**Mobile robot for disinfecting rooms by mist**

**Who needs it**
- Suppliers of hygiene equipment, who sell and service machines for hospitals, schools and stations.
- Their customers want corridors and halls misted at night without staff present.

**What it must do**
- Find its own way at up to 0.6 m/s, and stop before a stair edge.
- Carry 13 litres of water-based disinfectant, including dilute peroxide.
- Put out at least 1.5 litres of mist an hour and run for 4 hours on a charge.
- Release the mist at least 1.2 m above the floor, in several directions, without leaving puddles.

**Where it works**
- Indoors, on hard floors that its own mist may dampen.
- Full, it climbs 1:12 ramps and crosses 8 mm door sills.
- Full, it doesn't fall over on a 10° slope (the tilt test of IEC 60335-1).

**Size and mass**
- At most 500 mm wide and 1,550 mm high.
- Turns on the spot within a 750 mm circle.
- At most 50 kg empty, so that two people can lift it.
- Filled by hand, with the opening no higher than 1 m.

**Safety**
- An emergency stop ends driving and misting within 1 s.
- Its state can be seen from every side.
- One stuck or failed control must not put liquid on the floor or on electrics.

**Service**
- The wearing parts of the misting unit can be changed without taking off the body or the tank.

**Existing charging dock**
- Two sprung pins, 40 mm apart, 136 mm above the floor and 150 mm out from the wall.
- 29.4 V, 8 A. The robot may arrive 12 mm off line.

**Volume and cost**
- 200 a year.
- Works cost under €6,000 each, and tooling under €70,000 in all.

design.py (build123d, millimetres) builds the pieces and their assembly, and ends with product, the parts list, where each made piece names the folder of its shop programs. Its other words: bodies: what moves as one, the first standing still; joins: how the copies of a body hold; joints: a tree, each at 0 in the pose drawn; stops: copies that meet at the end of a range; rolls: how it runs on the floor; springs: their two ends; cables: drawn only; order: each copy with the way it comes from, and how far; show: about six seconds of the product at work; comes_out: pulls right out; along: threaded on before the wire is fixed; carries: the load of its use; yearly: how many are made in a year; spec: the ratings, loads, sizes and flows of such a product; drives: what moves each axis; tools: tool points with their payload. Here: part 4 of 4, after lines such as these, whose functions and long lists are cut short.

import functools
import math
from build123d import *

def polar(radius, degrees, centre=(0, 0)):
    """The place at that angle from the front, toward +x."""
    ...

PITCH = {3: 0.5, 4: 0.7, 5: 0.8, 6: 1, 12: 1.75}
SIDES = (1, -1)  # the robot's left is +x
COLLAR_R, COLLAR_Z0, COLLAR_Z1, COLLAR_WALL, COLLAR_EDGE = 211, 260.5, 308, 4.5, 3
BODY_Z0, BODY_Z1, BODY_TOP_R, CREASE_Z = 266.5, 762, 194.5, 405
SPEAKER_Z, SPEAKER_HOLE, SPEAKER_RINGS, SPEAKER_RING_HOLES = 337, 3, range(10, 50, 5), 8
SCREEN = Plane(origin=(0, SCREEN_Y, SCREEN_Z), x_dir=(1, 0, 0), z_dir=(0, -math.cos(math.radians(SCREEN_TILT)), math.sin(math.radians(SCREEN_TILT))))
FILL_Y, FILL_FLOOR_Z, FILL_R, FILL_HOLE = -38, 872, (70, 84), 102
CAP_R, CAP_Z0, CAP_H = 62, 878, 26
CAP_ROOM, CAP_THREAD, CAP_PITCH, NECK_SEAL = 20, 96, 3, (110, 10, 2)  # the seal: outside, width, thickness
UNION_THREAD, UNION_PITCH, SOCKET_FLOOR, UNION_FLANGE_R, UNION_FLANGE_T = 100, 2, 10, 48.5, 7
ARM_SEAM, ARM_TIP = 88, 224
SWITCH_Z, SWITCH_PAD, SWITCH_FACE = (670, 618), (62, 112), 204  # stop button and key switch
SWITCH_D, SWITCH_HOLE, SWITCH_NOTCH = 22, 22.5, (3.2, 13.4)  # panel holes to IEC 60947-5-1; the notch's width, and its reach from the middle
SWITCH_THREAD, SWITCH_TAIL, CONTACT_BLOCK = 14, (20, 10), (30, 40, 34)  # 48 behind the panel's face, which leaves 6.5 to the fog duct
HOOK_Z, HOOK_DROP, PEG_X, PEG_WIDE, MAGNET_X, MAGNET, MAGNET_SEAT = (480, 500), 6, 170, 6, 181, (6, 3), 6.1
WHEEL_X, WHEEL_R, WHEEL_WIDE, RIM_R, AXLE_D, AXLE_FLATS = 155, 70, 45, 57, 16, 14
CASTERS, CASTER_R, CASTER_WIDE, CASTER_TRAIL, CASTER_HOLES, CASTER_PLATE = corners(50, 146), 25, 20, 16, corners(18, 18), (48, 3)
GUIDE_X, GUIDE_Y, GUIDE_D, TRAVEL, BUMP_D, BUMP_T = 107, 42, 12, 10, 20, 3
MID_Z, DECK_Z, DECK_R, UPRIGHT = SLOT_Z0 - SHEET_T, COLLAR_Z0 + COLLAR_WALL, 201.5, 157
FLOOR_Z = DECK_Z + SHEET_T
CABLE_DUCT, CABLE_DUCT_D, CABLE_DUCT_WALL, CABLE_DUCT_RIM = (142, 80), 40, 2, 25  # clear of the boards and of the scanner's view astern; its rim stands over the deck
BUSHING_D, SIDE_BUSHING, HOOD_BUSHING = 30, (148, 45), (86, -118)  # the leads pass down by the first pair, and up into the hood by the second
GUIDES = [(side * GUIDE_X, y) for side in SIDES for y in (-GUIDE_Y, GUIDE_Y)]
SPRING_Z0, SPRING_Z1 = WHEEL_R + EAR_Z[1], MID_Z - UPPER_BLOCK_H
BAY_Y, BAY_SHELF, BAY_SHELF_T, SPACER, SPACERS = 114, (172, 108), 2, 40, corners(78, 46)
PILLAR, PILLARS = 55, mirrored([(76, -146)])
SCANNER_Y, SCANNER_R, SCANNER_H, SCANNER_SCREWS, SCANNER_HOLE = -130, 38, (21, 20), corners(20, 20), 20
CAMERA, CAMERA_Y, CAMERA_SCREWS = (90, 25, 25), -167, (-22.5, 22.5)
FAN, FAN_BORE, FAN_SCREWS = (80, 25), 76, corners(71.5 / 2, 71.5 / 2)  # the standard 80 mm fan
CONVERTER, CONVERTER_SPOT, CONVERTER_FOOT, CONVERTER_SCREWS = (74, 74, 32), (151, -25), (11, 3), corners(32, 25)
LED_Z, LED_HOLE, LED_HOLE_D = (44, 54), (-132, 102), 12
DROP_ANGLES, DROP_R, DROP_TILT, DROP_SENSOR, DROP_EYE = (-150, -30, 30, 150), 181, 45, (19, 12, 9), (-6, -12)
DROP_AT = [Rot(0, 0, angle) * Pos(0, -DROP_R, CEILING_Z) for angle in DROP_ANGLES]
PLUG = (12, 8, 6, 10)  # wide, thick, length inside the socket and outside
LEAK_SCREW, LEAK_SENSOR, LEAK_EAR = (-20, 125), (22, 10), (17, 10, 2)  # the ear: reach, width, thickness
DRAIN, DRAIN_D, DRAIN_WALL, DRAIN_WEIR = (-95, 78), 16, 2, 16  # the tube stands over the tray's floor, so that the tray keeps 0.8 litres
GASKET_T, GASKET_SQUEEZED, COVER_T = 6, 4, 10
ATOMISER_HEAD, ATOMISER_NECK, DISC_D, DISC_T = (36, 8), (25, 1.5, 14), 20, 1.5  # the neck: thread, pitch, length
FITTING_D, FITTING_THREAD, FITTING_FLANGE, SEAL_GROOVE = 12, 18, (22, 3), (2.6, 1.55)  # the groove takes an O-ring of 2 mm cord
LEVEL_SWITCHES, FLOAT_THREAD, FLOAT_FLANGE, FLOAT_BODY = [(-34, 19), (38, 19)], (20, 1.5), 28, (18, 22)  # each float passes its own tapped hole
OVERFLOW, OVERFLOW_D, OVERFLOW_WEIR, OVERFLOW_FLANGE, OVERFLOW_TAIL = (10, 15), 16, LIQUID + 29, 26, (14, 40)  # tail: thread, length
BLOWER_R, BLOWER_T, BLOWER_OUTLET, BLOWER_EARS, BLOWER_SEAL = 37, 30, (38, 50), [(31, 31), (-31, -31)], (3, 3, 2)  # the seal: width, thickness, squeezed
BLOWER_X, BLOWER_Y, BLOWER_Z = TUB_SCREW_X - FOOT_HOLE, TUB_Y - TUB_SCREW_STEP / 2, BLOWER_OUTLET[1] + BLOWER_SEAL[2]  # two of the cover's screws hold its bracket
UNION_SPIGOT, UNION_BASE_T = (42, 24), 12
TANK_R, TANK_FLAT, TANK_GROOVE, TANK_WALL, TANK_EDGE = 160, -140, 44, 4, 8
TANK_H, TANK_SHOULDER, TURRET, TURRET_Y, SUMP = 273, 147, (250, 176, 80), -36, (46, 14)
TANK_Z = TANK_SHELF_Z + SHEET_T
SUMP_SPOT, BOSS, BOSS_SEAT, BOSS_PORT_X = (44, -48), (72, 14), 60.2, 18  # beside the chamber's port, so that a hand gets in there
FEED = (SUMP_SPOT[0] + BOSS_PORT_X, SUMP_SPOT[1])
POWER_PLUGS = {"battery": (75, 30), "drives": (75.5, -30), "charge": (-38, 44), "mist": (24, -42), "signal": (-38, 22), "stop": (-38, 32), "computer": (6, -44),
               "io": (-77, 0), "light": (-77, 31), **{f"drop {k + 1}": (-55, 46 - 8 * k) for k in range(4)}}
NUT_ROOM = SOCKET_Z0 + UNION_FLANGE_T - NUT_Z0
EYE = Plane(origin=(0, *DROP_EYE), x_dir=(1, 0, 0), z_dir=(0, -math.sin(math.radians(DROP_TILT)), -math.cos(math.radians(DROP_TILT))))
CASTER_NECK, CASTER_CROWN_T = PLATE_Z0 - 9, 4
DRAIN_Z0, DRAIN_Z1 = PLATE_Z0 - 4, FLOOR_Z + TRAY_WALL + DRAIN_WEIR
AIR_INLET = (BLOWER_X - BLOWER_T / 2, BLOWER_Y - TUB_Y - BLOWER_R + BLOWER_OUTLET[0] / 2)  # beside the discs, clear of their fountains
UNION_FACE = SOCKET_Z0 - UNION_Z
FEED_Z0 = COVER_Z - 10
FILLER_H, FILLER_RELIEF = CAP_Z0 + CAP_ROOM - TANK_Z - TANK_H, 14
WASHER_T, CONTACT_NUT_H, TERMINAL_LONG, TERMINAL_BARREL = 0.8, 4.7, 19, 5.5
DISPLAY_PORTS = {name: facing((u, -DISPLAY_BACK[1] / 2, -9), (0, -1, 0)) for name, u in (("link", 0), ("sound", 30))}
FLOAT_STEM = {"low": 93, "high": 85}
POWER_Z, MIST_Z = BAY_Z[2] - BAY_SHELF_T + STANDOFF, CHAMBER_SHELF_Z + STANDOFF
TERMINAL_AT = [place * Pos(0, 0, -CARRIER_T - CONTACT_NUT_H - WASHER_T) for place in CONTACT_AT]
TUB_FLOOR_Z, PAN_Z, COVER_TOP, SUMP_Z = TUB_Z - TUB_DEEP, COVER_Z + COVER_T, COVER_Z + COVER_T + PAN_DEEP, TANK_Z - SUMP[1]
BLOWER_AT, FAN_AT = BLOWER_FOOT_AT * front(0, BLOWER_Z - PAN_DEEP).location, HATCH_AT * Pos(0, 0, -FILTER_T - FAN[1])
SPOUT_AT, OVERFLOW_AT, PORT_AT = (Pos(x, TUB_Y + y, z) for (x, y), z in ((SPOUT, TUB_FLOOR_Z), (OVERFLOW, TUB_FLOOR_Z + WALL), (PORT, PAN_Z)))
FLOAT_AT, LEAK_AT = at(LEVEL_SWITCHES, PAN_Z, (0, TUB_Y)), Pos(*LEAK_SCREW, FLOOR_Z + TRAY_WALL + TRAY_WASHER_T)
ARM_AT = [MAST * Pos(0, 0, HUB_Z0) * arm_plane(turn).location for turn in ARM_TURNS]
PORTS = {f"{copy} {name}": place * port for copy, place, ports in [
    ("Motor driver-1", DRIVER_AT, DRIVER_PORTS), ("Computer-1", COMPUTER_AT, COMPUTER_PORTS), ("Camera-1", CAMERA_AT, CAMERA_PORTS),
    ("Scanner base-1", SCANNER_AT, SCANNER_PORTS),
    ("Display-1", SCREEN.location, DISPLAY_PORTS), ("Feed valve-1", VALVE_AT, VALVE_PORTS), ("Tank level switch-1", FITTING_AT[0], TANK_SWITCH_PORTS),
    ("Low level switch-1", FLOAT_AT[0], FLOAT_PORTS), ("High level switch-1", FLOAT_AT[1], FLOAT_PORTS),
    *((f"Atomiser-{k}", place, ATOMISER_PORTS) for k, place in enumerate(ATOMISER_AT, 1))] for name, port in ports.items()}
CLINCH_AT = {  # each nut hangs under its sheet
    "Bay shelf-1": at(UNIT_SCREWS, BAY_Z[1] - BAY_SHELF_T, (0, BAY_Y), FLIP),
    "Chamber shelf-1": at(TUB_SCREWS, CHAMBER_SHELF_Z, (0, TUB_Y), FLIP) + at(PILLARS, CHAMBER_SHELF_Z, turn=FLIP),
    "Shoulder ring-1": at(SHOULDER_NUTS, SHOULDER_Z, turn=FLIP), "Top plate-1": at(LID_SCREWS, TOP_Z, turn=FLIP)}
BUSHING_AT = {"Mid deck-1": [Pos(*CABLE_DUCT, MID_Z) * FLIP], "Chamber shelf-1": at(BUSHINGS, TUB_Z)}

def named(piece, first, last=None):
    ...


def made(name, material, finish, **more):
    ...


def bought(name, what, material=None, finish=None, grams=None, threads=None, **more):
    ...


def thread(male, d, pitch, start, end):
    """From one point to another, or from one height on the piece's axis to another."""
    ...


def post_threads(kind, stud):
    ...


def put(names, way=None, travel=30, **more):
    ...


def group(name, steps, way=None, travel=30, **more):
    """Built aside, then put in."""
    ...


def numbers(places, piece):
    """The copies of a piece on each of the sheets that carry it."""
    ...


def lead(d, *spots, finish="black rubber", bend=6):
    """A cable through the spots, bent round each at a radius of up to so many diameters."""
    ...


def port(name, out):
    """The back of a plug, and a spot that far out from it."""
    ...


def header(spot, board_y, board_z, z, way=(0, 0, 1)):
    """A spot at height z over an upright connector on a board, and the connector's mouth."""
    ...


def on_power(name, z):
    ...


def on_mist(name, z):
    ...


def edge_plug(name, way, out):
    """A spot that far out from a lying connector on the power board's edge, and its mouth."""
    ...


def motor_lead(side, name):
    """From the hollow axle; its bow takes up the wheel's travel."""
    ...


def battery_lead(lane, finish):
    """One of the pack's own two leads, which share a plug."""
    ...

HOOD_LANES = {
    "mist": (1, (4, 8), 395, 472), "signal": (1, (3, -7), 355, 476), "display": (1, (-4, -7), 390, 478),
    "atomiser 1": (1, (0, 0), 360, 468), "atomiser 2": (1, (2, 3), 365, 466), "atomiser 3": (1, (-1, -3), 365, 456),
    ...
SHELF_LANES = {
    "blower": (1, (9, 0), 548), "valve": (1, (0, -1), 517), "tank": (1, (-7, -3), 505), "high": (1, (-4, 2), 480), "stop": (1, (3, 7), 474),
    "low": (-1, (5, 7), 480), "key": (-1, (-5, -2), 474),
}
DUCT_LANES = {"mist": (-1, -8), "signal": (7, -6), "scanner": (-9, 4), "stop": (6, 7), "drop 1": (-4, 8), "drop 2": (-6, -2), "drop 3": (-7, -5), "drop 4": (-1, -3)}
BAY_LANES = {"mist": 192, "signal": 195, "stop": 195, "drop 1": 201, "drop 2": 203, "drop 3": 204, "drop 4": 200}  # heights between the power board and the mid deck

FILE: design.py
def into_hood(name, *before):
    """From spots in plan, at the lead's height under the shelf, up into the hood and down to its socket."""
    side, (dx, dy), low, high = HOOD_LANES[name]
    hole = (side * HOOD_BUSHING[0] + dx, HOOD_BUSHING[1] + dy)
    return [*((x, y, low) for x, y in (*before, hole)), (*hole, high), *on_mist(name, high)]


def over_shelf(name):
    """The spot from which a lead drops through its side bushing."""
    side, (dx, dy), high = SHELF_LANES[name]
    return side * SIDE_BUSHING[0] + dx, SIDE_BUSHING[1] + dy, high


def drip_loop(name):
    """A lead from above goes down through the shelf, and comes up to the mist board."""
    return [over_shelf(name), *into_hood(name, over_shelf(name)[:2])]


def atomiser_lead(k):
    """The front row's leads rise before the chamber; the rear row's go round its right side."""
    name, row = f"atomiser {k + 1}", k % 3
    back, out = port(f"Atomiser-{k + 1} power", 14 if k < 3 else 22 - 5 * row)
    if k < 3:
        return lead(3, back, out, *into_hood(name, (out.X, out.Y)))
    lane = -112 + 5 * row
    return lead(3, back, out, (lane, out.Y, out.Z), *into_hood(name, (lane, -60)))


def in_duct(name, low, high):
    return [(CABLE_DUCT[0] + DUCT_LANES[name][0], CABLE_DUCT[1] + DUCT_LANES[name][1], z) for z in (low, high)]


def up_the_duct(name, high):
    """From the power board to a spot over the top deck."""
    return [*on_power(name, BAY_LANES[name])[::-1], *in_duct(name, BAY_LANES[name], high)]


def at_converter(lane, out):
    """A spot that far out from one of its two leads, and the lead's root."""
    return [(CONVERTER_SPOT[0] + lane, CONVERTER_SPOT[1] + CONVERTER[1] / 2 + reach, FLOOR_Z + CONVERTER[2] / 2) for reach in (out, 0)]


def fan_lead():
    """Its loop lets the grille be laid aside."""
    x, y, z = (FAN_AT * Pos(FAN[0] / 2, 0, FAN[1] / 2)).position
    return lead(3, (x, y, z), (x - 16, y, z), (x - 16, y - 22, z - 48), (-118, 92, z - 48), *into_hood("fan", (-118, -60)))


def leak_lead():
    x, y, z = (LEAK_AT * Pos(0, -LEAK_EAR[0], LEAK_SENSOR[1])).position
    return lead(3, (x, y, z), (x, y, z + 20), (-96, 92, z + 20), (-96, 40, z + 20), *into_hood("leak", (-96, -60)))


def from_switch(k, name):
    """From a contact block, down behind the tank's shelf and round the fog duct."""
    (side, _, lane), z, y = SHELF_LANES[name], SWITCH_Z[k], SWITCH_FACE - SWITCH_THREAD - 22
    return [(side * x, *rest) for x, *rest in ((CONTACT_BLOCK[0] / 2, y, z), (40, y, z), (40, y + 12, z - 24), (40, y + 12, lane), (75, 160, lane))]


DROP_WAYS = [[(-70, 136, 297), (85, 134, 297), (104, 100, 309)], [(-45, -138, 310), (96, -80, 310)], [], [(98, 105, 313)]]  # over the deck to the duct


def drop_lead(k):
    name, root = f"drop {k + 1}", (DROP_AT[k] * EYE.location * Pos(0, 0, -DROP_SENSOR[2])).position
    first, last = (DROP_WAYS[k][0][2], DROP_WAYS[k][-1][2]) if DROP_WAYS[k] else (306, 306)
    return lead(3, root, (root.X, root.Y, first), *DROP_WAYS[k], *up_the_duct(name, last)[::-1], bend=3.5)


def contact_lead(k):
    x, y, z = (TERMINAL_AT[k] * Pos(0, TERMINAL_LONG)).position
    high = POWER_Z + 28 + 6 * k
    return lead(4, (x, y, z), (x, y, high), *header((POWER_PLUGS["charge"][0] + 5 * k - 2.5, POWER_PLUGS["charge"][1]), BAY_Y, POWER_Z, high),
                finish=("black rubber", "red rubber")[k])


ABOVE, BELOW, FRONT, REAR, LEFT, RIGHT = (0, 0, 1), (0, 0, -1), (0, -1, 0), (0, 1, 0), (1, 0, 0), (-1, 0, 0)
OUT, IN = tuple(SCREEN.z_dir), tuple(-SCREEN.z_dir)
WHITE, BLACK, GREY, SLATE, NATURAL, POWDER = "#f1f2f0 plastic", "#17181b plastic", "#56626f plastic", "#5a6475 paint", "#e4e2d6 plastic", "black paint"
CLINCH, BUSHING = numbers(CLINCH_AT, "Clinch nut"), numbers(BUSHING_AT, "Bushing")
PLUGS = {name: f"Plug-{k}" for k, name in enumerate(PORTS, 1)}
HUB_MOTOR = "hub motor 24 V 100 W, 140 mm tyre, with Hall sensors, 1024 line encoder and spring-applied 3.2 N m brake"
CASTER = "swivel caster 50 mm with hollow axle, polyurethane, 40 kg"
SCANNER, BLOWER, COOLER = "laser scanner 360 deg 12 m with brushless motor, 5 V 2 W", "radial blower 75 x 30 with brushless motor, 24 V 6 W", "fan 80 x 25 with brushless motor, 24 V 2 W"
FLOAT = {name: f"float switch M20 x 1.5, fitted from outside, PP, {stem} mm stem, 5 V" for name, stem in FLOAT_STEM.items()}
FLOAT_THREADS = [thread(True, *FLOAT_THREAD, 0, -COVER_T)]
FITTING_THREADS = [thread(True, FITTING_D, PITCH[FITTING_D], 0, -FITTING_THREAD)]
SWITCH_THREADS = [thread(True, SWITCH_D, 1.5, -2.5, -SWITCH_THREAD)]
MISTER = "ultrasonic atomiser unit 2.4 MHz with oscillator, heat sink and plastic bulkhead head M25 for a plug-in disc, 24 V 15 W"
WHEELS = list(enumerate(("left", "right"), 1))
LIFT = COLLAR_Z1 - BODY_Z0 + 1  # a body half is lifted so far to clear the collar
TIP = (ARM_AT[0] * Pos(0, 0, ARM_TIP - 3)).position


def plug_in(*copies):
    return [put(PLUGS[name], tuple(place.z_axis.direction), PLUG[2] + 1) for name, place in PORTS.items() if name.startswith(copies)]


def hub_motor(k):
    return [*(f"{part}-{k}" for part in ("Hub stator", "Hub rotor", "Tyre", "Hub brake", "Hub brake disc")), *named("Hub bearing inner ring", 2 * k - 1, 2 * k),
            *named("Hub bearing outer ring", 2 * k - 1, 2 * k)]


def sheet_with_nuts(sheet, *more):
    return [put(sheet), put(CLINCH[sheet], BELOW, 10), *more]


def sealed(copies, seal, way, travel):
    """A fitting takes its O-ring, and goes in from that way."""
    return group(f"{seal} and its fitting", [put(copies), put(seal, tuple(-v for v in way), max(45, travel))], way, travel)


def base_half(k, shell, way, *more):
    back = tuple(-v for v in way)
    lugs = (step for n in range(4 * k - 3, 4 * k + 1) for step in group(f"lug {n}", [put(f"Base lug-{n}"), put(f"Lug insert-{n}", ABOVE, 10)], back, 40))
    return group(f"base half {k}", [put(shell), *lugs, *more], way, 220)


# Service, with the robot standing:
#   each side panel lifts off by hand; behind them lie the blower, the feed valve, the mist board's hood and the chamber's cover. Both floats unplug and screw
#   out upward; two knurled nuts free the port's lid, and all six horns, each with its disc, are pulled straight out of the drained chamber
#   two screws free the grille with filter and fan; a hose on the cock behind it empties the chamber and, with the feed opened from the screen, the tank;
#   the drip tray is sponged out there too
#   four screws in the scanner's slot free each base shell, and no lead hangs on either: fuses, battery plug, computer and driver lie behind the rear one, and
#   the battery slides out at the front once the camera's bracket and the front stop are off
#   the converter and the atomisers' oscillators need the mast, the lid, the top plate, the neck ring and a half of the body off
#   the screen lifts the brakes for pushing; with a flat battery they slip at 100 N on the base
ORDER = [
    # Running gear. The bushings' compound cures on the rods, and the screws of rods and beam are tightened with both carriers on
    put("Bottom plate-1"), put("Small bushing-1", ABOVE), put(named("Base post", 1, 4), ABOVE), put(named("Frame screw", 5, 8), BELOW, 20),
    put(named("Guide rod", 1, 4), ABOVE), put(named("Bump washer", 1, 4), ABOVE, 140),
    *(step for k, name in WHEELS for step in group(f"{name} carrier", [put(f"Wheel carrier-{k}"), put(named("Guide bush", 2 * k - 1, 2 * k), ABOVE, 60)], ABOVE, 200)),
    put(named("Rod washer", 1, 4), BELOW, 10), put(named("Frame screw", 1, 4), BELOW, 20),
    *(put(hub_motor(k), BELOW, 150) for k, _ in WHEELS), put(named("Axle clamp", 1, 2), BELOW), put("Axle beam-1", BELOW), put(named("Clamp screw", 1, 8), BELOW, 35),
    put(named("Bump washer", 5, 8), ABOVE, 60), put(named("Stop sleeve", 1, 4), ABOVE, 60), put(named("Spring", 1, 4), ABOVE, 70),
    *(step for k, name in WHEELS for step in group(f"{name} block", [put(f"Upper block-{k}"), put(named("Block dowel", 2 * k - 1, 2 * k), ABOVE)], ABOVE)),
    put(named("Block screw", 1, 4), ABOVE),
    *group("light", [put("Light ring-1"), put("LED strip-1", BELOW, 45)], BELOW, 75), put(named("Ring washer", 1, 6), BELOW, 10), put(named("Ring screw", 1, 6), BELOW, 20),
    *(put([f"Caster {part}-{k}" for part in ("plate", "fork", "wheel")], BELOW, 70) for k in range(1, 5)), put(named("Caster washer", 1, 16), BELOW, 5),
    put(named("Caster screw", 1, 16), BELOW, 10), put(named("Sill shoe", 1, 8), BELOW, 60),
    *(step for k, way in enumerate((LEFT, RIGHT, RIGHT, LEFT), 1) for step in (put(f"Shoe screw-{k}", way, 48), put(f"Shoe nut-{k}", (-way[0], 0, 0), 10))),
    # Battery, camera and boards
    put("Battery stop-2", ABOVE), put(named("Bay screw", 21, 22), ABOVE, 10),
    *(step for k in (1, 2) for step in group(f"guard {k}", [put(f"Battery guard-{k}"), put(f"Battery pad-{k}", BELOW, 130)], ABOVE, 130)),
    put(named("Bay screw", 13, 16), ABOVE, 10), put("Battery-1", FRONT, 240),
    *group("front stop", [put("Battery stop-1"), put("Battery pad-3", REAR)], FRONT), put(named("Bay screw", 19, 20), ABOVE, 10),
    *group("camera", [put("Camera bracket-1"), put("Camera-1", FRONT), put(named("Camera screw", 1, 2), REAR, 10)], ABOVE, 130), put(named("Bay screw", 17, 18), ABOVE, 10),
    put("Motor driver-1", ABOVE), put(named("Bay screw", 1, 4), ABOVE, 10), *plug_in("Motor driver", "Camera"), put(named("Spacer", 1, 4), ABOVE),
    *group("computer shelf", sheet_with_nuts("Bay shelf-1", put("Computer-1", ABOVE), put(named("Bay screw", 5, 8), ABOVE, 10)), ABOVE),
    put(named("Spacer", 5, 8), ABOVE), *plug_in("Computer"),
    *group("power shelf", [put("Bay shelf-2"), put(named("Standoff", 1, 4), BELOW, 10)], ABOVE), put(named("Bay screw", 9, 12), ABOVE, 10), put("Power board-1", ABOVE),
    put(named("Board screw", 1, 4), ABOVE, 10),
    *group("contacts", [put("Contact carrier-1"), put(named("Charging contact", 1, 2), REAR), put(named("Contact nut", 1, 2), FRONT),
                        put(named("Ring terminal", 1, 2), FRONT), put(named("Contact nut", 3, 4), FRONT)], ABOVE, 110),
    put(named("Carrier screw", 1, 2), ABOVE, 10),
    # Decks and sensors. The charging, mist, signal and stop leads are plugged while the power board lies open, and the last three are drawn up through the duct;
    # the sensors' leads come down it to sockets at the board's rear edge and the computer's side. Only then do the base's shells go on
    *group("mid deck", [put("Mid deck-1"), put(BUSHING["Mid deck-1"], BELOW)], ABOVE), put(named("Slot post", 1, 4), ABOVE),
    *group("liner", [put("Lower liner-1"), put("Cable duct-1", ABOVE)], ABOVE, 60),
    *group("top deck", [put("Top deck-1"), put("Collar-1", BELOW, 60), put("Upper liner-1", BELOW), put(named("Ceiling screw", 1, 6), BELOW, 12),
                        *(step for k, holder in enumerate(DROP_AT, 1)
                          for step in group(f"sensor {k}", [put(f"Sensor holder-{k}"), put(f"Drop sensor-{k}", tuple((holder * EYE.location).z_axis.direction), 15)], BELOW)),
                        put(named("Holder screw", 1, 8), BELOW, 15), put(["Scanner base-1", "Scanner head-1"], BELOW),
                        put(named("Scanner screw", 1, 4), ABOVE, 10), *plug_in("Scanner"), put("Scanner boot-1", ABOVE), put("Deck kerb-1", ABOVE, 50)], ABOVE, 80),
    *base_half(1, "Base shell-1", FRONT, put("Window-1", REAR)), *base_half(2, "Rear base shell-1", REAR), put(named("Liner screw", 1, 8), ABOVE, 15),
    # Fog chamber and tank
    put(named("Upright", 1, 4), ABOVE), *group("tray", [put("Drip tray-1"), put("Drain tube-1", BELOW)], ABOVE, 370), put(named("Tray washer", 1, 4), ABOVE, 10),
    put("Leak sensor-1", ABOVE), put("Leak sensor screw-1", ABOVE, 10), put("Converter-1", ABOVE), put(named("Deck screw", 1, 7), ABOVE, 10),
    *group("chamber shelf", sheet_with_nuts("Chamber shelf-1", put(named("Standoff", 5, 8), BELOW, 10), put(BUSHING["Chamber shelf-1"], ABOVE)), ABOVE),
    put(named("Upright", 5, 8), ABOVE),
    *group("chamber", [put("Fog chamber-1"), put("Drain spout-1", BELOW), *sealed("Overflow-1", "Overflow seal-1", ABOVE, 150), put("Overflow nut-1", BELOW, 45),
                       *(step for k in range(1, 7) for step in sealed([f"Atomiser-{k}", f"Atomiser head-{k}"], f"Atomiser seal-{k}", BELOW, 30)),
                       put(named("Atomiser nut", 1, 6), ABOVE, 110), put(named("Atomiser horn", 1, 6), ABOVE, 110), *plug_in("Atomiser")], ABOVE, 300),
    *sealed("Drain cock-1", "Fitting seal-2", REAR, 70), put("Chamber gasket-1", ABOVE, 170),
    *group("chamber cover", [put("Chamber cover-1"), put("Stilling well-1", BELOW), put("Baffle-1", BELOW), put("Duct socket-1", ABOVE), put("Feed grommet-1", ABOVE),
                             put("Duct seal-1", in_place="opened"),  # it is folded, and springs open in its groove
                             put(named("Port stud", 1, 2), BELOW, 35), put("Port seal-1", ABOVE), put("Port lid-1", ABOVE), put(named("Port nut", 1, 2), ABOVE, 15)],
           ABOVE, 260),
    *sealed("Low level switch-1", "Float seal-1", ABOVE, 110), *sealed("High level switch-1", "Float seal-2", ABOVE, 110), *plug_in("Low level", "High level"),
    put(named("Sleeve", 1, 10), ABOVE), put(named("Cover washer", 1, 8), ABOVE, 10),
    *group("blower", [put("Blower bracket-1"), put(["Blower case-1", "Blower wheel-1"], RIGHT), put(named("Blower screw", 1, 2), RIGHT, 15),
                      put(named("Lock nut", 5, 6), LEFT, 10), put("Blower seal-1", BELOW, 10)], ABOVE, 150),
    put(named("Cover screw", 1, 10), ABOVE), put("Mist board-1", ABOVE), put(named("Board screw", 5, 8), ABOVE, 10),
    # Every lead is plugged on the mist board before its hood goes on; those of the tank, the display and the key are connected at their far ends later
    put(named("Hood pillar", 1, 2), ABOVE), put("Hood seal-1", ABOVE, 70), put("Board hood-1", ABOVE, 70), put(named("Hood washer", 1, 2), ABOVE, 10),
    put(named("Hood screw", 1, 2), ABOVE, 15), put("Tank shelf-1", ABOVE), put(named("Upright", 9, 12), ABOVE),
    *group("tank", [put("Tank-1"), put("Filler neck-1", ABOVE), put("Sump boss-1", BELOW), *sealed("Feed valve-1", "Fitting seal-3", BELOW, 30),
                    *sealed("Tank level switch-1", "Fitting seal-1", BELOW, 30), put("Feed pipe-1", BELOW)], ABOVE, 340),
    *plug_in("Feed valve", "Tank level"),
    *group("shoulder", sheet_with_nuts("Shoulder ring-1", put(named("Magnet", 1, 2), ABOVE, 10), put(named("Head post", 1, 4), ABOVE),
                                       put(named("Frame screw", 9, 12), BELOW, 20)), ABOVE, 170),
    put(named("Frame screw", 13, 16), ABOVE, 20),
    # Body
    *group("body front", [put("Body front-1"), put(named("Body lug", 1, 2), REAR), put("Speaker ring-1", REAR), put("Speaker-1", REAR),
                          put(named("Tapping screw", 5, 8), REAR, 12), put("Display-1", OUT),
                          *group("screen housing", [put("Screen housing-1"), put("Display gasket-1", IN)], OUT), put(named("Tapping screw", 1, 4), IN, 12),
                          *(put(PLUGS[f"Display-1 {name}"], path=[list(-8 * SCREEN.y_dir), list(-120 * SCREEN.z_dir)]) for name in DISPLAY_PORTS)],
           path=[[0, 0, LIFT], [0, -220, 0]]),
    *group("body rear", [put("Body rear-1"), put(named("Body lug", 3, 4), FRONT), put(named("Nut block", 1, 2), FRONT), put(["Stop button-1", "Key switch-1"], REAR, 45),
                         put(named("Switch nut", 1, 2), FRONT, 45), put(named("Contact block", 1, 2), FRONT)], path=[[0, 0, LIFT], [0, 220, 0]]),
    put(named("Shell screw", 1, 4), ABOVE, 15),
    *group("neck", [put("Neck ring-1"), put("Shoulder seal-1", BELOW)], ABOVE, 160), put(named("Head screw", 1, 4), ABOVE, 12),
    # Lid, mast and head. The fog duct's joint is seen and guided through the body's open sides, so the side panels and the grille go on last
    *group("top plate", sheet_with_nuts("Top plate-1", put(named("Tank pad", 1, 2), BELOW), put("Union base-1", ABOVE), put(named("Union screw", 1, 4), BELOW, 15),
                                        put(named("Key pin", 1, 2), ABOVE), put("Fog duct-1", BELOW)), ABOVE, 460),
    put(named("Frame screw", 17, 20), ABOVE, 20), *group("lid", [put("Lid-1"), put("Mast seal-1", ABOVE, 50)], ABOVE, 120), put(named("Lid washer", 1, 4), ABOVE, 12),
    put(named("Head screw", 5, 8), ABOVE, 12), put("Neck seal-1", ABOVE, 50), put("Strainer-1", ABOVE, 90), put("Cap-1", ABOVE),
    put("Duct seal-2", ABOVE), put("Mast socket-1", ABOVE), put("Union nut-1", ABOVE, 90), put("Mast-1", ABOVE, 50),
    *group("head", [put("Hub-1"), *(put(f"{piece}-{k}", tuple(arm.z_axis.direction)) for piece in ("Arm stub", "Arm") for k, arm in enumerate(ARM_AT, 1))], ABOVE, 40),
    *(step for (k, name), side in zip(WHEELS, SIDES)
      for step in group(f"{name} panel", [put(f"Side panel-{k}"), put([f"Panel hook-{k}", f"Panel lug-{k}"], (-side, 0, 0)), put(f"Magnet-{k + 2}", BELOW, 10)],
                        path=[[0, 0, HOOK_DROP + 1], [side * 70, 0, 0]])),
    *group("grille", [put("Grille-1"), put(named("Fan screw", 1, 4), REAR, 45), put(named("Fan spacer", 1, 4), FRONT, 45), put("Filter-1", FRONT, 45),
                      put(["Fan frame-1", "Fan rotor-1"], FRONT, 45), put(named("Lock nut", 1, 4), FRONT, 10)], REAR, 70),
    put(named("Grille screw", 1, 2), REAR, 15),
]

product = {
    "name": "Mist disinfection robot",
    "yearly": 200,
    "pieces": {
        # Skin and head
        **made("Light ring", "PC", "#1f45dc plastic"),
        **made("Base shell", "ABS", WHITE),
        **made("Rear base shell", "ABS", WHITE),
        **made("Collar", "ABS", WHITE),
        **made("Body front", "ABS", WHITE),
        **made("Body rear", "ABS", WHITE),
        **made("Side panel", "ABS", SLATE),
        **made("Neck ring", "ABS", BLACK),
        **made("Lid", "ABS", WHITE),
        **made("Lower liner", "ABS", BLACK),
        **made("Upper liner", "ABS", BLACK),
        **made("Screen housing", "ABS", BLACK),
        **made("Display gasket", "foam", "black rubber"),
        **made("Shoulder seal", "rubber EPDM", "black rubber"),
        **made("Neck seal", "rubber FKM", "black rubber"),
        **made("Window", "acrylic", "#0d0f14 plastic"),
        **made("Grille", "aluminium 5052-H32", "white paint"),
        **made("Filter", "foam", "black rubber"),
        **made("Cap", "PP", "#189ce8 plastic", threads=[thread(False, CAP_THREAD, CAP_PITCH, 0, CAP_ROOM - 6)]),
        **made("Union nut", "PVC", GREY, threads=[thread(False, UNION_THREAD, UNION_PITCH, 0, NUT_ROOM - 5)]),
        **made("Union base", "PVC", GREY, threads=[thread(True, UNION_THREAD, UNION_PITCH, UNION_FACE, UNION_BASE_T + 4)]),
        **made("Mast socket", "PVC", GREY),
        **made("Mast", "PVC", WHITE),
        **made("Hub", "ABS", WHITE),
        **made("Arm stub", "ABS", WHITE),

        **made("Arm", "ABS", WHITE),
        # What holds the skin
        **made("Base lug", "ABS", WHITE),
        **made("Body lug", "ABS", BLACK),
        **made("Panel hook", "ABS", BLACK),
        **made("Panel lug", "ABS", BLACK),
        **made("Nut block", "ABS", WHITE),
        **made("Speaker ring", "PETG", WHITE),
        **made("Sensor holder", "PA12", BLACK),
        **made("Contact carrier", "ABS", BLACK),
        **made("Charging contact", "brass C360", "nickel"),
        # Frame, boards and suspension
        **made("Bottom plate", "mild steel S235", POWDER),
        **made("Top deck", "mild steel S235", POWDER),
        **made("Mid deck", "aluminium 5052-H32", "aluminium"),
        **made("Bay shelf", "aluminium 5052-H32", "aluminium"),
        **made("Chamber shelf", "aluminium 5052-H32", "aluminium"),
        **made("Tank shelf", "aluminium 5052-H32", "aluminium"),
        **made("Shoulder ring", "aluminium 5052-H32", POWDER),
        **made("Top plate", "aluminium 5052-H32", "aluminium"),
        **made("Base post", "free-cutting steel 11SMnPb30", "zinc steel", threads=post_threads("base", False)),
        **made("Slot post", "free-cutting steel 11SMnPb30", POWDER, threads=post_threads("slot", True)),
        **made("Upright", "aluminium 6061-T6", "aluminium", threads=post_threads("upright", True)),
        **made("Head post", "aluminium 6061-T6", "aluminium", threads=post_threads("head", False)),
        **made("Cable duct", "PVC", BLACK),
        **made("Battery guard", "steel DC01", POWDER),
        **made("Battery pad", "foam", "black rubber"),
        **made("Camera bracket", "aluminium 5052-H32", "aluminium"),
        **made("Blower bracket", "aluminium 5052-H32", "aluminium"),
        **made("Battery stop", "aluminium 5052-H32", "aluminium"),
        **made("Power board", "FR4", "green plastic"),
        **made("Mist board", "FR4", "green plastic"),
        **made("Board hood", "PP", NATURAL),
        **made("Hood seal", "foam", "black rubber"),
        **made("Wheel carrier", "aluminium 6061-T6", "aluminium"),
        **made("Upper block", "aluminium 6061-T6", "aluminium"),
        **made("Axle clamp", "structural steel S355", "zinc steel"),
        **made("Axle beam", "structural steel S355", "zinc steel"),
        **made("Guide rod", "hardened shaft steel", "steel"),
        **made("Bump washer", "rubber NBR", "black rubber"),
        **made("Spring", "spring steel", "zinc steel"),
        **made("Sill shoe", "acetal (POM)", BLACK),
        # Wet side
        **made("Drip tray", "PP", NATURAL),
        **made("Drain tube", "PP", BLACK),
        **made("Fog chamber", "PP", NATURAL),
        **made("Drain spout", "PP", NATURAL),
        **made("Chamber gasket", "foam", "black rubber"),  # closed-cell EPDM, as are the other foam seals and pads
        **made("Blower seal", "foam", "black rubber"),
        **made("Chamber cover", "PP", NATURAL),
        **made("Baffle", "PP", NATURAL),
        **made("Stilling well", "PP", NATURAL),
        **made("Port lid", "PP", NATURAL),
        **made("Port seal", "foam", "black rubber"),
        **made("Duct socket", "PP", NATURAL),
        **made("Fog duct", "PVC", WHITE),
        **made("Tank", "HDPE", NATURAL),
        **made("Sump boss", "HDPE", NATURAL),
        **made("Feed pipe", "PP", NATURAL),
        **made("Tank pad", "foam", "black rubber"),
        **made("Filler neck", "HDPE", NATURAL, threads=[thread(True, CAP_THREAD, CAP_PITCH, FILLER_H, FILLER_RELIEF)]),
        # Bought units
        **bought("Hub stator", HUB_MOTOR, "steel", "steel", 800),
        **bought("Hub rotor", HUB_MOTOR, "aluminium", "black paint", 1000),
        **bought("Tyre", HUB_MOTOR, "rubber", "black rubber", 260),
        **bought("Hub brake", HUB_MOTOR, "steel", "steel", 330),
        **bought("Hub brake disc", HUB_MOTOR, "steel", "steel", 30),
        **bought("Hub bearing inner ring", HUB_MOTOR, "steel", "steel", 12),
        **bought("Hub bearing outer ring", HUB_MOTOR, "steel", "steel", 27),
        **bought("Caster plate", CASTER, "steel", "zinc steel", 90),
        **bought("Caster fork", CASTER, "steel", "zinc steel", 65),
        **bought("Caster wheel", CASTER, "polyurethane", "#3a3c40 plastic", 50),
        **bought("Guide bush", "linear ball bushing LM12LUU, 12 x 21 x 57", "steel", "steel", 80),
        **bought("Stop sleeve", "spacer sleeve 20 x 12.5 x 28", "PA6", BLACK, 6),
        **bought("Battery", "lithium battery pack 25.2 V 28 Ah with protection board and thermistor", "plastic", "#2456a8 plastic", 4500),
        **bought("Motor driver", "two-channel hub motor servo driver 24 V (20 to 36), 10 A peak a channel, CAN, two brake outputs", "aluminium", "black paint", 380),
        **bought("Computer", "fanless navigation computer 12 V 12 W with Wi-Fi, inertial unit and CAN", "aluminium", "aluminium", 420),
        **bought("Converter", "potted buck-boost converter 18 to 36 V in, 24 V 5 A out, IP67, with moulded-in leads", "aluminium", "aluminium", 290),
        **bought("Fan frame", COOLER, "PBT", BLACK, 55),
        **bought("Fan rotor", COOLER, "PBT", BLACK, 25),
        **bought("Camera", "depth camera 90 x 25 x 25, USB 5 V 2 W", "aluminium", "black paint", 72,
                 [thread(False, 3, 0.5, (x, 0, 0), (x, -5, 0)) for x in CAMERA_SCREWS]),
        **bought("Scanner base", SCANNER, "plastic", BLACK, 110, [thread(False, 3, 0.5, (x, y, 0), (x, y, -7)) for x, y in SCANNER_SCREWS]),
        **bought("Scanner head", SCANNER, "plastic", BLACK, 80),
        **bought("Drop sensor", "time-of-flight distance module 19 x 12 x 9, 2 m, 3 deg beam, 100 Hz, 5 V 0.15 W", "plastic", BLACK, 4),
        **bought("LED strip", "blue side-emitting LED strip 12 V 5 W, self-adhesive", "silicone", "#3f6bff plastic", 35),
        **bought("Display", "7 inch touch display with its computer and amplifier, 12 V 5 W", "glass", "#1a1d5a plastic", 360),
        **bought("Speaker", "loudspeaker 77 mm, 8 ohm 3 W", "steel", "black paint", 130),
        **bought("Stop button", "emergency stop button head 22 mm, latching, twist to release", "plastic", "#c8201a plastic", 30, SWITCH_THREADS),
        **bought("Key switch", "key switch head 22 mm", "brass", "chrome", 45, SWITCH_THREADS),
        **bought("Contact block", "contact block for 22 mm heads, 30 V 3 A: two positively opening contacts (stop), or one closing (key)", "PA6", BLACK, 25),
        **bought("Switch nut", "panel nut M22 x 1.5", "PA6", BLACK, 2, [thread(False, SWITCH_D, 1.5, 0, 4)]),
        **bought("Atomiser", MISTER, "aluminium", "black paint", 80),
        **bought("Atomiser head", MISTER, "PPS-GF40", BLACK, 16, [thread(True, *ATOMISER_NECK[:2], 0, ATOMISER_NECK[2])]),
        **bought("Atomiser nut", "lock nut M25 x 1.5, PP", "PP", NATURAL, 3, [thread(False, *ATOMISER_NECK[:2], 0, 8)]),
        **bought("Atomiser horn", "plug-in horn with its disc, for the 2.4 MHz unit, PP", "PP", NATURAL, 7),
        **bought("Blower case", BLOWER, "PBT", BLACK, 65),
        **bought("Blower wheel", BLOWER, "PBT", BLACK, 25),
        **bought("Feed valve", "twin solenoid valve 24 V 2 x 4 W, two normally shut 5 mm seats in series, M12 swivel inlet, 12 mm push-in outlet, PP with FKM seals", "PP", NATURAL,
                 190, FITTING_THREADS),
        **bought("Low level switch", FLOAT["low"], "PP", NATURAL, 18, FLOAT_THREADS),
        **bought("High level switch", FLOAT["high"], "PP", NATURAL, 17, FLOAT_THREADS),
        **bought("Leak sensor", "optical leak sensor with screw ear, IP67, 5 V 0.1 W, output high while dry", "PP", BLACK, 8),
        **bought("Tank level switch", "optical level switch M12, 5 V 0.1 W", "PPSU", NATURAL, 10, FITTING_THREADS),
        **bought("Drain cock", "drain cock M12 with barb for a 10 mm hose, PP", "PP", NATURAL, 12, [thread(True, FITTING_D, PITCH[FITTING_D], 0, -10)]),
        **bought("Overflow", "overflow standpipe M16 x 1.5, PP", "PP", NATURAL, 10, [thread(True, OVERFLOW_D, 1.5, 0, -OVERFLOW_TAIL[0])]),
        **bought("Overflow nut", "lock nut M16 x 1.5, PP", "PP", NATURAL, 2, [thread(False, OVERFLOW_D, 1.5, 0, 6)]),
        **bought("Feed grommet", "push-in grommet for a 12 mm pipe in an 18 mm hole", "rubber FKM", "black rubber", 5),
        **bought("Strainer", "filler strainer basket 80 mm, 0.3 mm mesh, PP", "PP", NATURAL, 15),
        **bought("Mast seal", "self-adhesive closed-cell EPDM sponge strip, 2 mm", "foam", "black rubber", 1),
        **bought("Deck kerb", "self-adhesive closed-cell EPDM sponge strip, 4 x 10", "foam", "black rubber", 8),
        **bought("Scanner boot", "push-in cable boot for a 20 mm hole and a 4 mm lead", "rubber EPDM", "black rubber", 3),
        # Standard parts; screws that go into metal without a lock nut take a removable thread locker
        **bought("Atomiser seal", "ORING 25x2", "rubber FKM"),
        **bought("Overflow seal", "ORING 16x2", "rubber FKM"),
        **bought("Float seal", "ORING 20x2", "rubber FKM"),
        **bought("Duct seal", "ORING 75x3", "rubber FKM"),
        **bought("Fitting seal", "ORING 12x2", "rubber FKM"),
        **bought("Plug", "keyed latching plug, crimped on its lead", "PA6", WHITE, 2),
        **bought("Bushing", "snap bushing for a 30 mm hole", "PA6", BLACK, 2),
        **bought("Small bushing", "snap bushing for a 12 mm hole", "PA6", BLACK, 1),
        **bought("Spacer", "hexagon spacer M4 x 40, male and female", "brass", "nickel", 13, [thread(True, 4, 0.7, 0, -6), thread(False, 4, 0.7, SPACER, SPACER - 10)]),
        **bought("Hood pillar", "hexagon spacer M4 x 55, male and female", "brass", "nickel", 18, [thread(True, 4, 0.7, 0, -6), thread(False, 4, 0.7, PILLAR, PILLAR - 10)]),
        **bought("Sleeve", "spacer sleeve 7 x 4.3 x 27", "stainless steel 316", "stainless steel", 5),
        **bought("Fan spacer", "spacer sleeve 7 x 4.3 x 6", "stainless steel 316", "stainless steel", 1),
        **bought("Ring terminal", "insulated ring terminal M5 for 2.5 mm2", "copper", "tin", 1),
        **bought("Clinch nut", "CLINCH M4"),
        **bought("Standoff", "STANDOFF M3x8"),
        **bought("Block dowel", "ISO2338 6x16"),
        **bought("Key pin", "ISO2338 3x10", "stainless steel 316"),
        **bought("Tray washer", "NYLON M3"),
        **bought("Lid washer", "NYLON M4"),
        **bought("Hood washer", "NYLON M4"),
        **bought("Rod washer", "heavy washer DIN 7349 M6, 6.4 x 17 x 3", "steel", "zinc steel", 5),
        **bought("Caster washer", "ISO7089 M5", finish="zinc steel"),
        **bought("Ring washer", "ISO7089 M4", finish="zinc steel"),
        **bought("Cover washer", "ISO7089 M4", "stainless steel 316"),
        **bought("Lug insert", "INSERT M4x8"),
        **bought("Magnet", "MAGNET 6x3"),
        **bought("Contact nut", "ISO4032 M5"),
        **bought("Lock nut", "ISO10511 M4", "stainless steel 316"),
        **bought("Shoe nut", "ISO7040 M5", finish="zinc steel"),
        **bought("Port nut", "DIN466 M4", "stainless steel 316"),
        **bought("Tapping screw", "TAPPING 2.9x9.5"),
        **bought("Frame screw", "ISO4762 M6x16", finish="zinc steel"),
        **bought("Clamp screw", "ISO4762 M6x30", finish="zinc steel"),
        **bought("Block screw", "ISO4762 M6x20"),
        **bought("Caster screw", "ISO7380 M5x8", finish="zinc steel"),
        **bought("Shoe screw", "ISO7380 M5x45", finish="zinc steel"),
        **bought("Carrier screw", "ISO7380 M4x10"),
        **bought("Bay screw", "ISO7380 M4x6"),
        **bought("Liner screw", "ISO7380 M4x12", "stainless steel 304", "blackened steel"),
        **bought("Head screw", "ISO7380 M4x10", "stainless steel 316"),
        **bought("Shell screw", "ISO7380 M4x12", "stainless steel 304", "blackened steel"),
        **bought("Grille screw", "ISO7380 M4x14", "stainless steel 316"),
        **bought("Ring screw", "ISO7380 M4x8", finish="zinc steel"),
        **bought("Cover screw", "ISO4762 M4x35", "stainless steel 316"),
        **bought("Port stud", "ISO7380 M4x30", "stainless steel 316"),
        **bought("Hood screw", "ISO7380 M4x10", "stainless steel 316"),
        **bought("Blower screw", "ISO4762 M4x12", "stainless steel 316"),
        **bought("Fan screw", "ISO7380 M4x40", "stainless steel 316"),
        **bought("Union screw", "ISO4762 M4x12", "stainless steel 316"),
        **bought("Camera screw", "ISO7380 M3x6"),
        **bought("Board screw", "ISO7380 M3x6", "stainless steel 304"),
        **bought("Deck screw", "ISO7380 M3x6", "stainless steel 316"),
        **bought("Leak sensor screw", "ISO7380 M3x8", "stainless steel 316"),
        **bought("Ceiling screw", "ISO7380 M3x10", "stainless steel 304", "blackened steel"),
        **bought("Scanner screw", "ISO4762 M3x8", "stainless steel 316"),
        **bought("Holder screw", "ISO7380 M3x12", "stainless steel 304", "blackened steel"),
    },
    "bodies": {
        "frame": ["Bottom plate-1"],
        "axle": ["Axle beam-1", *(copy for piece in ("Wheel carrier", "Axle clamp", "Hub stator", "Hub brake") for copy in named(piece, 1, 2)), *named("Clamp screw", 1, 8),
                 *named("Guide bush", 1, 4), *named("Hub bearing inner ring", 1, 4)],
        **{f"{name} wheel": [f"Hub rotor-{k}", f"Tyre-{k}", f"Hub brake disc-{k}", *named("Hub bearing outer ring", 2 * k - 1, 2 * k)] for k, name in WHEELS},
        **{f"caster fork {k}": [f"Caster fork-{k}", f"Shoe screw-{k}", f"Shoe nut-{k}", *named("Sill shoe", 2 * k - 1, 2 * k)] for k in range(1, 5)},
        **{f"caster wheel {k}": [f"Caster wheel-{k}"] for k in range(1, 5)},
        "scanner head": ["Scanner head-1"], "blower wheel": ["Blower wheel-1"], "fan rotor": ["Fan rotor-1"], "cap": ["Cap-1"],
    },
    "joins": [
        *([copy, sheet, "press"] for sheet, names in CLINCH.items() for copy in names),
        *([f"Standoff-{k}", "Bay shelf-2" if k < 5 else "Chamber shelf-1", "press"] for k in range(1, 9)),
        *([f"Lug insert-{k}", f"Base lug-{k}", "press"] for k in range(1, 9)),
        *([f"Atomiser horn-{k}", f"Atomiser head-{k}", "press"] for k in range(1, 7)),
        ["Feed grommet-1", "Chamber cover-1", "press"], ["Scanner boot-1", "Top deck-1", "press"],
        *([f"Block dowel-{k}", f"Upper block-{(k + 1) // 2}", "press"] for k in range(1, 5)),
        *([copy, sheet, "press"] for sheet, names in BUSHING.items() for copy in names), ["Small bushing-1", "Bottom plate-1", "press"],
        *([copy, name.rpartition(" ")[0], "press"] for name, copy in PLUGS.items()),
        ["Contact block-1", "Stop button-1", "press"], ["Contact block-2", "Key switch-1", "press"], ["Feed pipe-1", "Feed valve-1", "press"],
        # solvent cement on ABS and PVC; methacrylate on window, speaker ring, key pins, magnets and sensors; retaining compound on the ball bushings;
        # cyanoacrylate on rubber; adhesive tape on foam and the LED strip
        *([f"Guide bush-{k}", f"Wheel carrier-{(k + 1) // 2}", "glue"] for k in range(1, 5)),
        *([f"Drop sensor-{k}", f"Sensor holder-{k}", "glue"] for k in range(1, 5)),
        *(join for k in (1, 2) for join in ([f"Magnet-{k}", "Shoulder ring-1", "glue"], [f"Magnet-{k + 2}", f"Panel lug-{k}", "glue"],
                                            [f"Magnet-{k + 2}", f"Magnet-{k}", "magnet"])),
        ["Shoulder seal-1", "Neck ring-1", "glue"], ["Mast seal-1", "Lid-1", "glue"], ["Cable duct-1", "Lower liner-1", "glue"],
        *([f"Base lug-{k}", "Base shell-1" if k < 5 else "Rear base shell-1", "glue"] for k in range(1, 9)),
        *([f"Body lug-{k}", "Body front-1" if k < 3 else "Body rear-1", "glue"] for k in range(1, 5)),
        *([f"{block}-{k}", f"Side panel-{k}", "glue"] for block in ("Panel hook", "Panel lug") for k in (1, 2)),
        *([f"Nut block-{k}", "Body rear-1", "glue"] for k in (1, 2)),
        ["Window-1", "Base shell-1", "glue"], ["Speaker ring-1", "Body front-1", "glue"],
        ["LED strip-1", "Light ring-1", "glue"], ["Deck kerb-1", "Top deck-1", "glue"], ["Hood seal-1", "Chamber shelf-1", "glue"],
        ["Display gasket-1", "Screen housing-1", "glue"], ["Blower seal-1", "Blower case-1", "glue"], ["Neck seal-1", "Lid-1", "glue"],
        *([f"Key pin-{k}", "Union base-1", "glue"] for k in (1, 2)),
        *([f"Battery pad-{k}", f"Battery guard-{k}", "glue"] for k in (1, 2)), ["Battery pad-3", "Battery stop-1", "glue"],
        *([f"Tank pad-{k}", "Top plate-1", "glue"] for k in (1, 2)),
        *(join for k in range(1, 5) for join in ([f"Bump washer-{k}", "Bottom plate-1", "glue"], [f"Bump washer-{k + 4}", f"Guide rod-{k}", "glue"])),
        ["Fog duct-1", "Union base-1", "glue"], ["Mast-1", "Mast socket-1", "glue"], ["Hub-1", "Mast-1", "glue"],
        *(join for k in (1, 2, 3) for join in ([f"Arm stub-{k}", "Hub-1", "glue"], [f"Arm-{k}", f"Arm stub-{k}", "glue"])),
        # the neck is spin-welded to the tank and the well to the cover, boss and spout are welded with a hot plate, and the other PP pieces with hot gas
        ["Filler neck-1", "Tank-1", "weld"], ["Sump boss-1", "Tank-1", "weld"], ["Drain spout-1", "Fog chamber-1", "weld"],
        *([piece, "Chamber cover-1", "weld"] for piece in ("Duct socket-1", "Baffle-1", "Stilling well-1")), ["Drain tube-1", "Drip tray-1", "weld"],
        ["Strainer-1", "Filler neck-1", "rests"],
        ["Duct seal-1", "Duct socket-1", "press"],  # it lies in its groove, where the fog duct squeezes it
    ],
    "joints": [
        {"name": "suspension", "type": "slide", "on": "frame", "moves": "axle", "at": [0, 0, WHEEL_R], "axis": ABOVE, "range": [-TRAVEL, TRAVEL]},
        *({"name": f"{name} wheel", "type": "hinge", "on": "axle", "moves": f"{name} wheel", "at": [side * WHEEL_X, 0, WHEEL_R], "axis": [1, 0, 0]}
          for (_, name), side in zip(WHEELS, SIDES)),
        *({"name": f"caster swivel {k}", "type": "hinge", "on": "frame", "moves": f"caster fork {k}", "at": [x, y, CASTER_NECK], "axis": ABOVE}
          for k, (x, y) in enumerate(CASTERS, 1)),
        *({"name": f"caster axle {k}", "type": "hinge", "on": f"caster fork {k}", "moves": f"caster wheel {k}", "at": [x, y + CASTER_TRAIL, CASTER_R], "axis": [1, 0, 0]}
          for k, (x, y) in enumerate(CASTERS, 1)),
        {"name": "scanner", "type": "hinge", "on": "frame", "moves": "scanner head", "at": [0, SCANNER_Y, DECK_Z - SCANNER_H[0]], "axis": ABOVE},
        {"name": "blower", "type": "hinge", "on": "frame", "moves": "blower wheel", "at": list(BLOWER_AT.position), "axis": LEFT},
        {"name": "fan", "type": "hinge", "on": "frame", "moves": "fan rotor", "at": list(FAN_AT.position), "axis": REAR},
        {"name": "cap", "type": "screw", "on": "frame", "moves": "cap", "at": [0, FILL_Y, CAP_Z0], "axis": ABOVE, "pitch": CAP_PITCH, "range": [0, 360 * 7],
         "comes_out": True},
    ],
    "stops": [stop for k, _ in WHEELS for stop in (
        {"joint": "suspension", "at": TRAVEL, "between": [f"Guide bush-{2 * k}", f"Bump washer-{2 * k + 4}"]},
        {"joint": "suspension", "at": -TRAVEL, "between": [f"Wheel carrier-{k}", f"Bump washer-{2 * k}"]})],
    "springs": [{"copy": f"Spring-{k}", "from": ["axle", [x, y, SPRING_Z0]], "to": ["frame", [x, y, SPRING_Z1]]} for k, (x, y) in enumerate(GUIDES, 1)],
    "drives": [
        *({"joint": f"{name} wheel", "by": [f"Hub stator-{k}", f"Hub rotor-{k}"], "rated": 4, "peak": 10, "speed": 492, "brake": True} for k, name in WHEELS),  # 0.6 m/s
        {"joint": "scanner", "by": ["Scanner base-1", "Scanner head-1"], "rated": 0.005, "peak": 0.01, "speed": 3600},
        {"joint": "blower", "by": ["Blower case-1", "Blower wheel-1"], "rated": 0.01, "peak": 0.02, "speed": 18000},
        {"joint": "fan", "by": ["Fan frame-1", "Fan rotor-1"], "rated": 0.003, "peak": 0.006, "speed": 18000},
    ],
    "rolls": {"along": FRONT, "wheels": [*([f"{name} wheel", f"Tyre-{k}"] for k, name in WHEELS), *([f"caster axle {k}", f"Caster wheel-{k}"] for k in range(1, 5))]},
    "tools": [{"on": "Tank-1", "at": [0, TURRET_Y / 2, TANK_Z + 115], "payload_kg": 13}],  # the liquid
    "carries": [{"on": ["Tank-1"], "newtons": 130}],
    # Rails and what hangs on them:
    #   battery, 25.2 V (29.4 V full), 30 A fuse    to the power board
    #   stop rail, 25.2 V 26 A, through the 30 A    motor driver 20 A peak (each hub motor: phases, Hall sensors, encoder and brake in one lead from its channel);
    #   relays K1 and K2 in series                  its two brake outputs lift the brakes with 0.3 A and hold them with 2 W each; without supply they shut
    #   24 V 5 A, converter on the top deck         from the stop rail by a 7.5 A fuse; the mist board, 4.5 A: six atomisers, blower, fan and the feed valve's
    #                                               two coils, a MOSFET each
    #   key rail, 25.2 V, 3 A fuse, key switch      converters U1 and U2; the coils of K1 and K2, each through its own contact of the stop button, whose lead
    #                                               goes straight to the power board
    #   12 V 2 A, converter U1                      computer; it feeds scanner and camera by USB, and commands the driver by CAN
    #   12 V 2 A, converter U2                      LED strip; by the signal lead the display and its speaker, and the mist board's 5 V logic with the three
    #                                               level switches and the leak sensor
    #   5 V 0.5 A, converter U3                     the four drop sensors, and the computer's isolated outputs that switch the light and arm K1 and K2
    #   charging contacts, 29.4 V 8 A, 15 A fuse    to the battery through diodes: it charges switched off or flat, and off the dock the contacts are dead
    # Stop: the driver ramps down while a capacitor holds each coil for 0.6 s; then both relays cut drives and mist, the brakes shut, and the computer stays on.
    # Feed: both seats shut after each fill. The second opens only while the leak sensor finds the tray dry, whatever floats and program ask.
    # Start, after a reset on the screen: the computer sees that both contacts are open, arms K1, waits for the precharge resistor, and arms K2.
    # The leads are tied to posts and uprights, and end in keyed plugs on the boards; those ties and plugs are not drawn
    "cables": [
        motor_lead(1, "left"), motor_lead(-1, "right"),
        battery_lead(-2.5, "red rubber"), battery_lead(2.5, "black rubber"),
        lead(6, *port("Motor driver-1 power", 40), *edge_plug("drives", (1, 0, 0), 28), finish="red rubber"),
        lead(4, *port("Motor driver-1 can", 24), *port("Computer-1 can", 24)[::-1]),
        lead(4, *port("Computer-1 power", 28), (94, BAY_Y, 188), *on_power("computer", 188)),
        lead(5, *port("Computer-1 io", 43), (-109, BAY_Y, 190), *on_power("io", 190)),
        lead(4, *port("Computer-1 camera", 24), (-70, 40, 131), (-70, -120, 134), *port("Camera-1 usb", 16)[::-1]),
        lead(4, *port("Computer-1 scanner", 14), (137, 102, 131), (137, 84, 180), in_duct("scanner", 0, 315)[1], (104, 30, 315), (104, -60, 304), (70, SCANNER_Y, 304),
             *port("Scanner base-1 usb", 29)[::-1], bend=4),
        *(drop_lead(k) for k in range(4)),
        lead(3, (*polar(194.2, 222), LED_Z[1] - 3), (*LED_HOLE, LED_Z[1]), (*LED_HOLE, 197), (-97, 106, 197), *on_power("light", 197), bend=3.5),
        contact_lead(0), contact_lead(1),
        lead(6, *up_the_duct("mist", 323), (CONVERTER_SPOT[0] - 13, 34, 323), *at_converter(-13, 22), bend=3.2),
        lead(6, *at_converter(13, 24)[::-1], *into_hood("mist", at_converter(13, 24)[0][:2]), bend=3.2),
        lead(6, *up_the_duct("signal", 0)[:-1], *into_hood("signal", in_duct("signal", 0, 0)[0][:2]), bend=3.2),
        lead(4, *from_switch(0, "stop"), over_shelf("stop"), (*over_shelf("stop")[:2], 405), *up_the_duct("stop", 370)[::-1], bend=3.2),
        lead(4, *from_switch(1, "key"), *drip_loop("key")),
        *(atomiser_lead(k) for k in range(6)), fan_lead(), leak_lead(),
        lead(3, (AIR_INLET[0], BLOWER_Y, PAN_Z + BLOWER_Z + BLOWER_R), (AIR_INLET[0], BLOWER_Y, SHELF_LANES["blower"][2]), *drip_loop("blower")),
        lead(3, *port("Feed valve-1 coils", 18), *drip_loop("valve")),
        lead(3, *port("Low level switch-1 signal", 14), *drip_loop("low")), lead(3, *port("High level switch-1 signal", 14), *drip_loop("high")),
        lead(3, *port("Tank level switch-1 signal", 25), *((x, -78, SHELF_LANES["tank"][2]) for x in (SUMP_SPOT[0] - BOSS_PORT_X, 130)), *drip_loop("tank")),
        lead(5, *port("Display-1 link", 14), (0, -186, 600), *into_hood("display", (0, -186)), bend=4),
        lead(3, *port("Display-1 sound", 14), (30, -185, 600), (30, -185, 420), (8, -165, 385), (8, -165, SPEAKER_Z + 20.5)),
    ],
    "order": ORDER,
    "show": [
        {"light": True, "seconds": 0.5},
        {"move": {"roll": 900, "scanner": 1440, "blower": 2880, "fan": 2880}, "seconds": 2.5},
        {"move": {"suspension": 8, "scanner": 1800, "blower": 3600, "fan": 3600}, "seconds": 0.5},
        {"move": {"suspension": 0, **{f"caster swivel {k}": 180 for k in range(1, 5)}, "scanner": 2160, "blower": 4320, "fan": 4320},
         "seconds": 0.7},
        {"move": {"roll": 0, "scanner": 3600, "blower": 7200, "fan": 7200}, "seconds": 2.3},
    ],
    "spec": {
        "size": [447, None, 1388],
        "grams": 40000,
        "volts": 25.2, "watts": 170, "run_hours": 4,
        "flows": [{"of": "air", "bar": 0.002, "in": [BLOWER_X - BLOWER_T + 1, BLOWER_Y + 18, PAN_Z + BLOWER_Z], "out": list(TIP), "bore": 10},
                  {"of": "water", "bar": 0.03, "in": [*FEED, SUMP_Z + TANK_WALL + 2], "out": [*FEED, FEED_Z0 + 1], "bore": 5},
                  {"of": "water", "bar": 0.005, "in": list((OVERFLOW_AT * Pos(0, 0, OVERFLOW_WEIR - 5)).position), "out": [*DRAIN, DRAIN_Z0 + 1], "bore": 8}],
    },
}
